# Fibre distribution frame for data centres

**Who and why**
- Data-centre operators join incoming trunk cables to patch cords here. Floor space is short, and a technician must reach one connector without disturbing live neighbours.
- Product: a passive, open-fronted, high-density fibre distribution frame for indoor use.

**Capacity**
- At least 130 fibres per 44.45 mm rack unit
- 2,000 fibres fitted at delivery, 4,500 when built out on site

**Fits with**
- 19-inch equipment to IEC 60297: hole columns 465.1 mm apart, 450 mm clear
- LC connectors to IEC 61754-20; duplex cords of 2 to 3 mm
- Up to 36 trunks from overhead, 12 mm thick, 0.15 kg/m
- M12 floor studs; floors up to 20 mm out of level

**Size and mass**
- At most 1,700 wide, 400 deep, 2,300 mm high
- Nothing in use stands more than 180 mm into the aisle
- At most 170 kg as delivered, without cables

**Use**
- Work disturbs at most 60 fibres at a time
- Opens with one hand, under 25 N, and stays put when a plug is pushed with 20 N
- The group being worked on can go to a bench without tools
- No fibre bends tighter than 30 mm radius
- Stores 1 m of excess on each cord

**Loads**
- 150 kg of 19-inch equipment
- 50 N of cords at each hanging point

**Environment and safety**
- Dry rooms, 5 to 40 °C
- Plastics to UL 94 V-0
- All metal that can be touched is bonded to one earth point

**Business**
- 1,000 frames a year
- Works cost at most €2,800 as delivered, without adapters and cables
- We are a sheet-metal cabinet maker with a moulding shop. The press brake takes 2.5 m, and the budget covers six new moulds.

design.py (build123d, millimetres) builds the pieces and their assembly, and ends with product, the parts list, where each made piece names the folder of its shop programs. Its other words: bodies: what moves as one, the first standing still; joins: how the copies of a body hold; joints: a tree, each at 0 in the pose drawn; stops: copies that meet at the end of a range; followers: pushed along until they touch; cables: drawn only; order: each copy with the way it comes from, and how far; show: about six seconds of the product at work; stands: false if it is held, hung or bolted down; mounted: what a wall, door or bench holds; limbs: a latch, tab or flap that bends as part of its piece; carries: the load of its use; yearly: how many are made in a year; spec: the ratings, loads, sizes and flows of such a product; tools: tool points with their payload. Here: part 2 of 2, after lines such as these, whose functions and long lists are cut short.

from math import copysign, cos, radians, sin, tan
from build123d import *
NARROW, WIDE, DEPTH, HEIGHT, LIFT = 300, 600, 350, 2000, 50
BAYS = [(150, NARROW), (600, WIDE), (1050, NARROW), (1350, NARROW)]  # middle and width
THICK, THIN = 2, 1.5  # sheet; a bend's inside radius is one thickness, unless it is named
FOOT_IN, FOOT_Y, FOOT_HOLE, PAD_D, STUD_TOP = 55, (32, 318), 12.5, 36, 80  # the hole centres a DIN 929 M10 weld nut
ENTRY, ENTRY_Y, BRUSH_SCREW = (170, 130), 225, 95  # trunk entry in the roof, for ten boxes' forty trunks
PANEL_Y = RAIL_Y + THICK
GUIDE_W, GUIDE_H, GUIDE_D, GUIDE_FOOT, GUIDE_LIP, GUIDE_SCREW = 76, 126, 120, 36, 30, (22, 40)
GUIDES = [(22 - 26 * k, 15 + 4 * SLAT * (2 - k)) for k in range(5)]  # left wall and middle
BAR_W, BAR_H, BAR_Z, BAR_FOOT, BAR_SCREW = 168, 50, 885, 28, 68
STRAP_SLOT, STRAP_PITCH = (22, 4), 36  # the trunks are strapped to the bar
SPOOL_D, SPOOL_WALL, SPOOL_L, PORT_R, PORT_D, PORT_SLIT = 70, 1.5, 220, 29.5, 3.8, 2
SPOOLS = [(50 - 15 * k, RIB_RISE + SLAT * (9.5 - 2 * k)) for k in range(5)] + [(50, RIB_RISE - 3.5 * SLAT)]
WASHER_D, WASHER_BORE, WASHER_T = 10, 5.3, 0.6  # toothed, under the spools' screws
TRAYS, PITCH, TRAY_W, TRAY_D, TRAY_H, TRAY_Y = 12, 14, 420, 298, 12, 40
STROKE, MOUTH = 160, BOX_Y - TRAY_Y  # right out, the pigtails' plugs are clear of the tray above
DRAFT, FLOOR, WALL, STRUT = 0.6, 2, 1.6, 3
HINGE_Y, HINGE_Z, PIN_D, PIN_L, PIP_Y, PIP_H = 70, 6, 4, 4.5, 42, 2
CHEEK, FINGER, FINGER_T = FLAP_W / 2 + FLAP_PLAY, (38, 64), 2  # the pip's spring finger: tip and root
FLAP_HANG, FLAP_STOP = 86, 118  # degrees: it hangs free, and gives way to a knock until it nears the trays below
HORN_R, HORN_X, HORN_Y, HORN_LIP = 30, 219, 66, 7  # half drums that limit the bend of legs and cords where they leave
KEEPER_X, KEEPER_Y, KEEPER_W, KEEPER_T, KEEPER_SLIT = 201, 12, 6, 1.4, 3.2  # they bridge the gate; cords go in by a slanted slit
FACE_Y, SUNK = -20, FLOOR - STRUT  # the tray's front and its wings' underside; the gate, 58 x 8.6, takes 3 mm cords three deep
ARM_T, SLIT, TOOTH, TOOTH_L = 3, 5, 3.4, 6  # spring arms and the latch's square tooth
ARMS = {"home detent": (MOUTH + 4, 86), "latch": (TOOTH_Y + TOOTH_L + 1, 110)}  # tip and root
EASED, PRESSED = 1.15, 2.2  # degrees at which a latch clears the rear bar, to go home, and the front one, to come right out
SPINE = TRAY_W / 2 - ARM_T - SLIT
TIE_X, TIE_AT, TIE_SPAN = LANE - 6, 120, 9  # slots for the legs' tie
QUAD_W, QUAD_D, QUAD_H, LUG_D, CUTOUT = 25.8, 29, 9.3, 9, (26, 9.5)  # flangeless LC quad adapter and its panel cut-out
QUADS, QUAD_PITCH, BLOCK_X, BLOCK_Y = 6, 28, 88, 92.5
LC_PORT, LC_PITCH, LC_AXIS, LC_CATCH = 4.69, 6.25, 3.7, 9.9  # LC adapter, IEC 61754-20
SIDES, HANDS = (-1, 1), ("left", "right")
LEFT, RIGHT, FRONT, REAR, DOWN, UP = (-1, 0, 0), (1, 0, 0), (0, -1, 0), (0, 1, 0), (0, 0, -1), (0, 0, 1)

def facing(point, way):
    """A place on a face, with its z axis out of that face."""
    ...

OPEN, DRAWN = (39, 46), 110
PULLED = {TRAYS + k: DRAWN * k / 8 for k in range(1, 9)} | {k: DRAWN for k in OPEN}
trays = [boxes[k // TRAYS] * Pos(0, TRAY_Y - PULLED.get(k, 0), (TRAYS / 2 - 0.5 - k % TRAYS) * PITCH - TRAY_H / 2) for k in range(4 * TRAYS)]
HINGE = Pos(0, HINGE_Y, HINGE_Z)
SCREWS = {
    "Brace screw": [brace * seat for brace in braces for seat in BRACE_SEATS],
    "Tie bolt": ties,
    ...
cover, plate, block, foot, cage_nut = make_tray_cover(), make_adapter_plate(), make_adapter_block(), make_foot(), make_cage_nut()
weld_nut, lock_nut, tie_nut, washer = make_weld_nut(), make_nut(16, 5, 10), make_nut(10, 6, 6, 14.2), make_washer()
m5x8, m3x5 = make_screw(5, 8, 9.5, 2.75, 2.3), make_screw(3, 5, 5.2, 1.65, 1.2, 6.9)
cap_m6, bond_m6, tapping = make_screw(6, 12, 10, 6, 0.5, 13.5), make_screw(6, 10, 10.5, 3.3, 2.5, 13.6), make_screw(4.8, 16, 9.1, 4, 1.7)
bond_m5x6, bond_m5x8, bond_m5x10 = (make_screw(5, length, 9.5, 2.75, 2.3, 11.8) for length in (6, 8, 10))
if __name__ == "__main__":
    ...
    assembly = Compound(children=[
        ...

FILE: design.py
        *[place * bond_m5x6 for place in SCREWS["Panel screw"]],  # Panel screw
        *[place * bond_m5x6 for place in SCREWS["Guide screw"]],  # Guide screw
        *[place * bond_m5x10 for place in SCREWS["Earth screw"]],  # Earth screw
        *[place * bond_m5x10 for place in SCREWS["Lug screw"]],  # Lug screw
        *[place * m5x8 for place in SCREWS["Brush screw"]],  # Brush screw
        *[place * tapping for place in SCREWS["Spool screw"]],  # Spool screw

        *[place * Pos(0, 0, -WASHER_T) * washer for place in SCREWS["Spool screw"]],  # Spool washer
        *[place * m3x5 for place in SCREWS["Track screw"]],  # Track screw
        *[place * bond_m6 for place in SCREWS["Rack screw"]],  # Rack screw
        *[facing((place * Pos(0, 0, -THIN - THICK)).position, REAR) * cage_nut for place in SCREWS["Rack screw"]],  # Cage nut
    ])

BLACK, WHITE, BRIGHT, BLACK_ZINC = "#26272e paint", "#f1f1ec plastic", "zinc steel", "black zinc steel"


def made(material, finish, *names):
    return {name: {"folder": name.lower().replace(" ", "_"), "material": material, "finish": finish} for name in names}


def copies(name, first, last=None):
    return [f"{name}-{k}" for k in range(first, (last or first) + 1)]


def put(names, way, travel):
    return {"put": names, "from": way, "travel": travel}


def drive(name, first=1, last=None):
    """One step for each direction from which these screws are driven."""
    ways = {}
    for k, place in list(enumerate(SCREWS[name], 1))[first - 1:last]:
        ways.setdefault(tuple(round(v) for v in place.z_axis.direction), []).append(f"{name}-{k}")
    return [put(names, way, 18) for way, names in ways.items()]


def thread(male, d, pitch, z0, z1):
    return [{"male": male, "d": d, "pitch": pitch, "from": [0, 0, z0], "to": [0, 0, z1]}]


# Each bay: base, roof, posts
FRAMES = [("Narrow pan-1", "Entry pan-1", copies("Post", 1, 2)), ("Wide pan-1", "Wide pan-2", copies("Rail post", 1, 2)),
          ("Narrow pan-2", "Narrow pan-3", copies("Post", 3, 4)), ("Narrow pan-4", "Narrow pan-5", copies("Post", 5, 6))]
joins, order = [], []
for k, (base, roof, pair) in enumerate(FRAMES):
    nuts = copies("Weld nut", 4 * k + 1, 4 * k + 4)
    joins += [[name, pan, "weld"] for name in pair for pan in (base, roof)] + [[nut, base, "weld"] for nut in nuts]  # MIG; nuts by projection
    order += [{"group": f"bay {k + 1}", "steps": [{"put": [base]}, put(nuts, DOWN, 40), put(pair, UP, 40), put([roof], UP, 40)]},
              put([f"@bay {k + 1}"], RIGHT, 50)]
order += [put(copies("Foot", 1, 16), DOWN, 40), put(copies("Lock nut", 1, 16), UP, 30),
          *drive("Tie bolt"), put(copies("Tie nut", 1, 12), RIGHT, 15), put(copies("Brace", 1, 16), FRONT, 320), *drive("Brace screw"),
          put(["Entry brush-1"], UP, 20), *drive("Brush screw"),
          put(["Trunk panel-1", "Left spool panel-1", "Right spool panel-1", "Back panel-1"], REAR, 30), *drive("Panel screw"),
          put([*copies("Trunk guide", 1, 5), "Trunk bar-1", "Earth bar-1"], FRONT, 340), *drive("Guide screw"), *drive("Earth screw"),
          *drive("Lug screw"),
          put(copies("Spool", 1, 12), FRONT, 340), put(copies("Spool washer", 1, 24), REAR, 18), *drive("Spool screw"),
          put(copies("Spool flange", 1, 12), FRONT, 130),
          put(copies("Cage nut", 1, 16), REAR, 20)]
joins += [[f"Spool flange-{k}", f"Spool-{k}", "glue"] for k in range(1, 13)]
for k in range(1, 5):
    joins.append([f"Box lid-{k}", f"Box shell-{k}", "weld"])  # spot welds
    order += [{"group": f"box {k}", "steps": [{"put": [f"Box shell-{k}"]}, put([f"Box lid-{k}"], UP, 180),
                                              put([f"Left track-{k}", f"Right track-{k}"], FRONT, 270),
                                              *drive("Track screw", 8 * k - 7, 8 * k)]}, put([f"@box {k}"], FRONT, 340)]
order += drive("Rack screw")


def limb(name, k, xs, tip, root, way, angle):
    """A spring arm of tray k, whose tip is pressed that way along x."""
    ahead = copysign(1, tip - root)
    (x0, x1), (y0, y1) = sorted(xs), sorted((tip + ahead, root + ahead))
    return {"name": name, "of": f"Tray-{k + 1}", "box": [[x0, y0, SUNK - 1], [x1, y1, TRAY_H + 1]],
            "at": (trays[k] * Pos((x0 + x1) / 2, root, HINGE_Z)).position, "axis": (0, 0, -way * ahead), "range": [0, angle]}


def press(which, angle=EASED):
    """The latches of these trays, on both sides."""
    return {f"{hand} latch {k + 1}": angle for k in which for hand in HANDS}


SHOWN, SWAPPED = 27, OPEN[1]
# A pull on its grip draws any of the 48 trays past its home detents, until its latches drop into their pockets and lock it both ways.
# Pressed lightly they let it go home, pressed fully they let it come right out. Its flap swings once it is out.
SLIDING = sorted([*PULLED, SHOWN])
SHUT = {f"flap {k + 1}": -FLAP_HANG for k in OPEN}
bodies, joints, limbs, stops, followers = {"frame": []}, [], [], [], []
for k in reversed(range(len(trays))):  # they go in from the bottom up
    n, out, catches = k + 1, PULLED.get(k, 0), [f"{hand.title()} track-{k // TRAYS + 1}" for hand in HANDS]
    name, front, body, hinge = f"Tray-{n}", f"Flap-{n}", f"tray {n}", f"flap {n}"
    strip, rows, film = f"Adapter plate-{n}", copies("Adapter block", 2 * n - 1, 2 * n), f"Tray cover-{n}"
    steps = [{"put": [strip]}, put(rows, REAR, 20), put([name], DOWN, 15), put([film], UP, 10), put([front], DOWN, 20)]
    order += [{"group": body, "steps": steps}, put([f"@{body}"], FRONT, 340)]
    joins += [[part, name, "snap"] for part in (*rows, film, front)]
    if k not in SLIDING:
        joins += [[name, catch, "snap"] for catch in catches]
        continue
    bodies[body] = [name, strip, *rows, film]
    for s, hand, catch in zip(SIDES, HANDS, catches):
        xs = (s * (SPINE + 1), s * (TRAY_W / 2 + TOOTH + 0.1))
        limbs += [limb(f"{hand} {arm} {n}", k, xs, *ARMS[arm], -s, angle) for arm, angle in (("latch", PRESSED), ("home detent", 4))]
        followers.append({"joint": f"{hand} home detent {n}", "between": [f"{hand} home detent {n}", catch], "toward": -1})
    slide = {"name": body, "type": "slide", "on": "frame", "moves": body, "at": trays[k].position, "axis": FRONT,
             "range": [-out, STROKE - out], "after": press([k]) | (SHUT if k in OPEN else {}), "holds_by": [f"right latch {n}", catches[1]]}
    joints.append(slide)
    stops.append({"joint": body, "at": -out, "between": [name, catches[1]]})
    if k == SWAPPED:
        slide |= {"range": [-out, TRAY_D - MOUTH - out], "after": SHUT | press([k], PRESSED), "comes_out": True}
    else:
        stops.append({"joint": body, "at": STROKE - out, "between": [f"right latch {n}", catches[1]]})
    if k not in (SHOWN, *OPEN):
        bodies[body].append(front)
        continue
    bodies[hinge], hung = [front], FLAP_HANG * (k in OPEN)
    joints.append({"name": hinge, "type": "hinge", "on": body, "moves": hinge, "at": (trays[k] * HINGE).position, "axis": RIGHT,
                   "range": [-hung, FLAP_STOP - hung], "holds_by": [f"right flap detent {n}", front],
                   "after": {f"flap {above + 1}": -FLAP_HANG for above in OPEN if above < k} | press([k]) | {body: STROKE - out}})
    for s, hand in zip(SIDES, HANDS):
        detent = f"{hand} flap detent {n}"
        limbs.append(limb(detent, k, (s * (CHEEK - PIP_H - 0.1), s * (CHEEK + FINGER_T + 1)), *FINGER, s, 5))
        followers.append({"joint": detent, "between": [detent, front], "toward": -1})
order += [put(copies("Cleat", 1, 4), FRONT, 100), *drive("Cleat screw"),
          put(["Side panel-1"], LEFT, 30), put(["Side panel-2"], RIGHT, 30), *drive("Side screw")]

# Patch cords, trunk legs and straps, as they are dressed. u and v scatter the strands of a bundle.
# Splices, pigtails, the plugs in the trays and the site's earth lead are left out
YELLOW, VIOLET, STRAP = "#f2cf12 plastic", "#d93aa8 plastic", "black plastic"
MID, SPOOL_X, CORD, BEND = LIFT + HEIGHT / 2, BAYS[2][0] + NARROW / 2, 3, 32
cables = []


def cable(finish, d, points, k=None, in_tray=()):
    """A cable through points; it may begin in tray k, and then moves with it."""
    p = [(trays[k] * Pos(point)).position for point in in_tray] + [Vector(point) for point in points]
    ways = [(b - a) / (b - a).length ** 2 for a, b in zip(p, p[1:])]
    ways = [(a + b).normalized() for a, b in zip([ways[0], *ways], [*ways, ways[-1]])]
    on = [f"tray {k + 1}" if k in SLIDING else "frame" for _ in in_tray] + ["frame"] * len(points)
    cables.append({"d": d, "finish": finish, "through": list(zip(on, p, ways))})


def bow(x, y, z, r, *angles):
    return [(x + r * cos(radians(a)), y, z + r * sin(radians(a))) for a in angles]


def turn(x, y, r, *angles):
    return [(x + r * cos(radians(a)), y + r * sin(radians(a))) for a in angles]


def strap(x, y, z, rx, ry):
    cable(STRAP, 5, [(x + rx * cos(radians(a)), y + ry * sin(radians(a)), z) for a in range(0, 361, 45)])

def patch_cords(finish, plug, served, spool, loop, hang, tie, heap):
    """From the adapters over a spool of each column, with a loop between, and down to their plugs in the base."""
    x, z, count = NARROW / 2 - SPOOLS[spool][0], MID + SPOOLS[spool][1], 4 * len(served)
    for i in range(count):
        u, v = i / count, i * 0.618 % 1
        y, r, dx, dy = 260 - 120 * u, SPOOL_D / 2 + 3 + 14 * v, 32 * v - 16, 22 - 44 * u
        port, end = BLOCK_X + QUAD_PITCH * (i % 4 - 1.5), Vector(heap[0] + 170 * v, heap[1] + 90 * u, 126 + 12 * (i % 3))
        way = [*bow(SPOOL_X - x, y, z, r, 135, 90, 45, 0), *bow(SPOOL_X, 230 - 80 * u, loop, x - r, 180, 225, 270, 315, 0),
               *bow(SPOOL_X + x, y, z, r, 180, 135, 90, 45, 5), *[(hang[0] + dx, hang[1] + dy, h) for h in (1200, 910, 680)],
               (tie[0] + dx, tie[1] + dy, tie[2]), (tie[0] + 2.5 * dx - 20, tie[1] + 2 * dy, 260), end]
        lane = KEEPER_Y - 3.3 * (i % 4)
        in_tray = [(port, BLOCK_Y - QUAD_D / 2), *turn(port + BEND, lane + BEND, BEND, 180, 225, 270), (HORN_X, lane), (HORN_X + 20, lane + 4)]
        cable(finish, CORD, way, served[i // 4], [(*p, FLOOR + LC_AXIS) for p in in_tray])
        cable(plug, 7, [end, end - (14, 6, 32)])
    for place in ((*hang, 910), (*hang, 680), tie):
        strap(*place, 24, 33)
    strap(SPOOL_X + x - 45, 195, loop + 100, 16, 60)

def trunk_legs(finish, box, loop, detour=()):
    """From their tie in the tray round its horn, along the box and down the post to a loop, which feeds the stroke, and up to the roof."""
    entry, inside = BAYS[0][0] + (1.5 - box) * STRAP_PITCH, PANEL_Y - GUIDE_D + 12
    x, z = BAYS[0][0] + GUIDES[box][0] + GUIDE_W / 2, MID + GUIDES[box][1]
    for i in range(4 * TRAYS):
        k, u, v = box * TRAYS + i // 4, i / (4 * TRAYS), i * 0.618 % 1
        level, gx, top = trays[k - k % 3 + 1].position.Z + 24 * v - 6, x + 30 - 55 * u, entry + 8 * (i % 4) - 12
        way = [(338 + 12 * v, 160 - PULLED.get(k, 0) / 2, (level + trays[k].position.Z + HINGE_Z) / 2),
               *[(335 + 20 * v, *p) for p in turn(230, level - 50, 50, 90, 45, 0)],
               *bow((gx + 345) / 2, 300 - 7 * box - 20 * v, loop + 45 * v, (345 - gx) / 2, 0, -45, -90, -135, 180),
               *[(gx, 290 - 15 * box, h) for h in (z - GUIDE_H / 2, z + GUIDE_H / 2) if h > loop + 100],
               *[(px + 12 * v, py + 12 * u, pz) for px, py, pz in detour],
               *[(top, inside + 12 * v - 5, MID + BAR_Z + s * BAR_H) for s in SIDES], (top, ENTRY_Y + 14 * v, LIFT + HEIGHT + 4)]
        r, high = HORN_R + (CORD + 0.2) * (i % 2 + 0.5), STRUT + (CORD + 0.2) * (i // 2 % 2 + 0.5)  # two by two round the horn
        in_tray = [(r - HORN_X, TIE_AT + 12), (r - HORN_X, HORN_Y + 8), *turn(-HORN_X, HORN_Y, r, 0, -45, -90, -135, 180), (-r - HORN_X, HORN_Y + 8)]
        cable(finish, CORD, way, k, [(*p, high) for p in in_tray])
    strap(entry, inside - 4, MID + BAR_Z, STRAP_PITCH / 2 + 2, 15)


patch_cords(VIOLET, "#d9b0b8 plastic", range(TRAYS), 0, 1580, (1455, 240), (1410, 230, 430), (1190, 150))
patch_cords(YELLOW, "#4f8fd8 plastic", [*range(2 * TRAYS, 3 * TRAYS), OPEN[0]], 2, 1120, (1422, 190), (1430, 165, 380), (1280, 60))
trunk_legs(VIOLET, 0, 1400)
trunk_legs(YELLOW, 1, 1215, [(145, 245, 1620), (142, 245, 1800)])
trunk_legs(YELLOW, 2, 1115, [(100, 235, 1290), (88, 215, 1480), (100, 225, 1740)])

product = {
    "name": "High-density fibre distribution frame, 40U",
    "yearly": 1000,
    "pieces": {
        **made("steel DC01", BLACK, "Narrow pan", "Entry pan", "Wide pan", "Post", "Rail post", "Brace", "Cleat", "Side panel", "Trunk panel",
               "Left spool panel", "Right spool panel", "Back panel", "Trunk guide", "Trunk bar", "Box shell", "Box lid"),
        **made("structural steel S355", BRIGHT, "Adapter plate"),
        **made("copper", "tin", "Earth bar"),
        **made("aluminium 6063-T6", "aluminium", "Spool"),
        **made("ABS V0", WHITE, "Spool flange", "Tray", "Flap"),
        **made("acetal (POM)", "black plastic", "Left track", "Right track"),
        **made("PC", "clear", "Tray cover"),  # film of a V-0 grade
        "Adapter block": {"bought": "LC adapter, quad, flangeless, V-0, six in a row", "finish": "#3566c4 plastic", "material": "PBT-GF30", "grams": 36},
        "Entry brush": {"bought": "brush grommet 210 x 154, V-0", "finish": "black plastic", "material": "PA6", "grams": 100},
        "Foot": {"bought": "levelling foot M10 x 70, pad 36", "finish": "blackened steel", "grams": 55,
                 "threads": thread(True, 10, 1.5, 16, STUD_TOP)},
        "Weld nut": {"bought": "DIN 929 M10 weld nut", "material": "mild steel S235", "finish": BLACK, "grams": 10,
                     "threads": thread(False, 10, 1.5, -1.15, 8)},
        "Cage nut": {"bought": "toothed cage nut M6 for 9.5 square holes", "finish": BRIGHT, "grams": 4, "threads": thread(False, 6, 1, 0, 6)},
        "Lock nut": {"bought": "ISO4035 M10", "finish": BRIGHT},
        "Tie bolt": {"bought": "serrated flange socket screw M6x12", "finish": BRIGHT, "grams": 6, "threads": thread(True, 6, 1, 0, -12)},
        "Tie nut": {"bought": "DIN 6923 M6 serrated flange nut", "finish": BRIGHT, "grams": 3, "threads": thread(False, 6, 1, 0, 6)},
        **{name: {"bought": f"serrated flange button screw M5x{length}", "finish": finish, "grams": 2.5, "threads": thread(True, 5, 0.8, 0, -length)}
           for name, length, finish in (("Side screw", 6, BLACK_ZINC), ("Panel screw", 6, BLACK_ZINC), ("Guide screw", 6, BLACK_ZINC),
                                        ("Cleat screw", 8, BLACK_ZINC), ("Brace screw", 8, BRIGHT), ("Earth screw", 10, BRIGHT),
                                        ("Lug screw", 10, BRIGHT))},
        "Brush screw": {"bought": "ISO7380 M5x8", "finish": "blackened steel"},
        "Spool screw": {"bought": "TAPPING 4.8x16"},
        "Spool washer": {"bought": "toothed lock washer 5.3 x 10 x 0.6", "finish": BRIGHT, "grams": 0.3},
        "Track screw": {"bought": "ISO 7380-2 flange button screw M3x5, thread lock", "finish": "blackened steel", "grams": 0.5,
                        "threads": thread(True, 3, 0.5, 0, -5)},  # set at 0.2 N m, so that the track can slide under its flange
        "Rack screw": {"bought": "serrated flange button screw M6x10", "finish": BRIGHT, "grams": 4.5, "threads": thread(True, 6, 1, 0, -10)},
    },
    "bodies": bodies, "joins": joins, "joints": joints, "limbs": limbs, "stops": stops, "followers": followers, "cables": cables, "order": order,
    "show": [{"move": press([SHOWN]), "seconds": 0.2}, {"move": {f"tray {SHOWN + 1}": STROKE}, "seconds": 1},
             {"move": press([SHOWN], 0), "seconds": 0.2}, {"move": {f"flap {SHOWN + 1}": FLAP_HANG} | SHUT, "seconds": 1},
             {"move": {f"tray {k + 1}": -out for k, out in PULLED.items()}, "seconds": 1.3},
             {"move": {f"flap {SHOWN + 1}": 0}, "seconds": 0.8}, {"move": press([SHOWN]), "seconds": 0.3},
             {"move": {f"tray {SHOWN + 1}": 0}, "seconds": 1}, {"move": press([SHOWN], 0), "seconds": 0.2}],
    # It stands on its feet, but tips at under 3 degrees: the site's anchors hold its pans, and are not drawn
    "stands": False, "mounted": [base for base, _, _ in FRAMES],
    "carries": [{"on": copies("Rail post", 1, 2), "newtons": 1500}, {"on": ["Spool-1"], "newtons": 150}],
    "spec": {"size": [3 * NARROW + WIDE, None, HEIGHT + LIFT], "grams": 150000, "rated_kg": 150,  # ten loaded boxes
             "mates": [["Rail post-1", "rack 19 posts"], ["Adapter block-1", "LC adapter"]],
             "swap": {"pull": FRONT, "grip": f"Flap-{SHOWN + 1}", "release": f"right latch {SHOWN + 1}", "tools": False}},
}
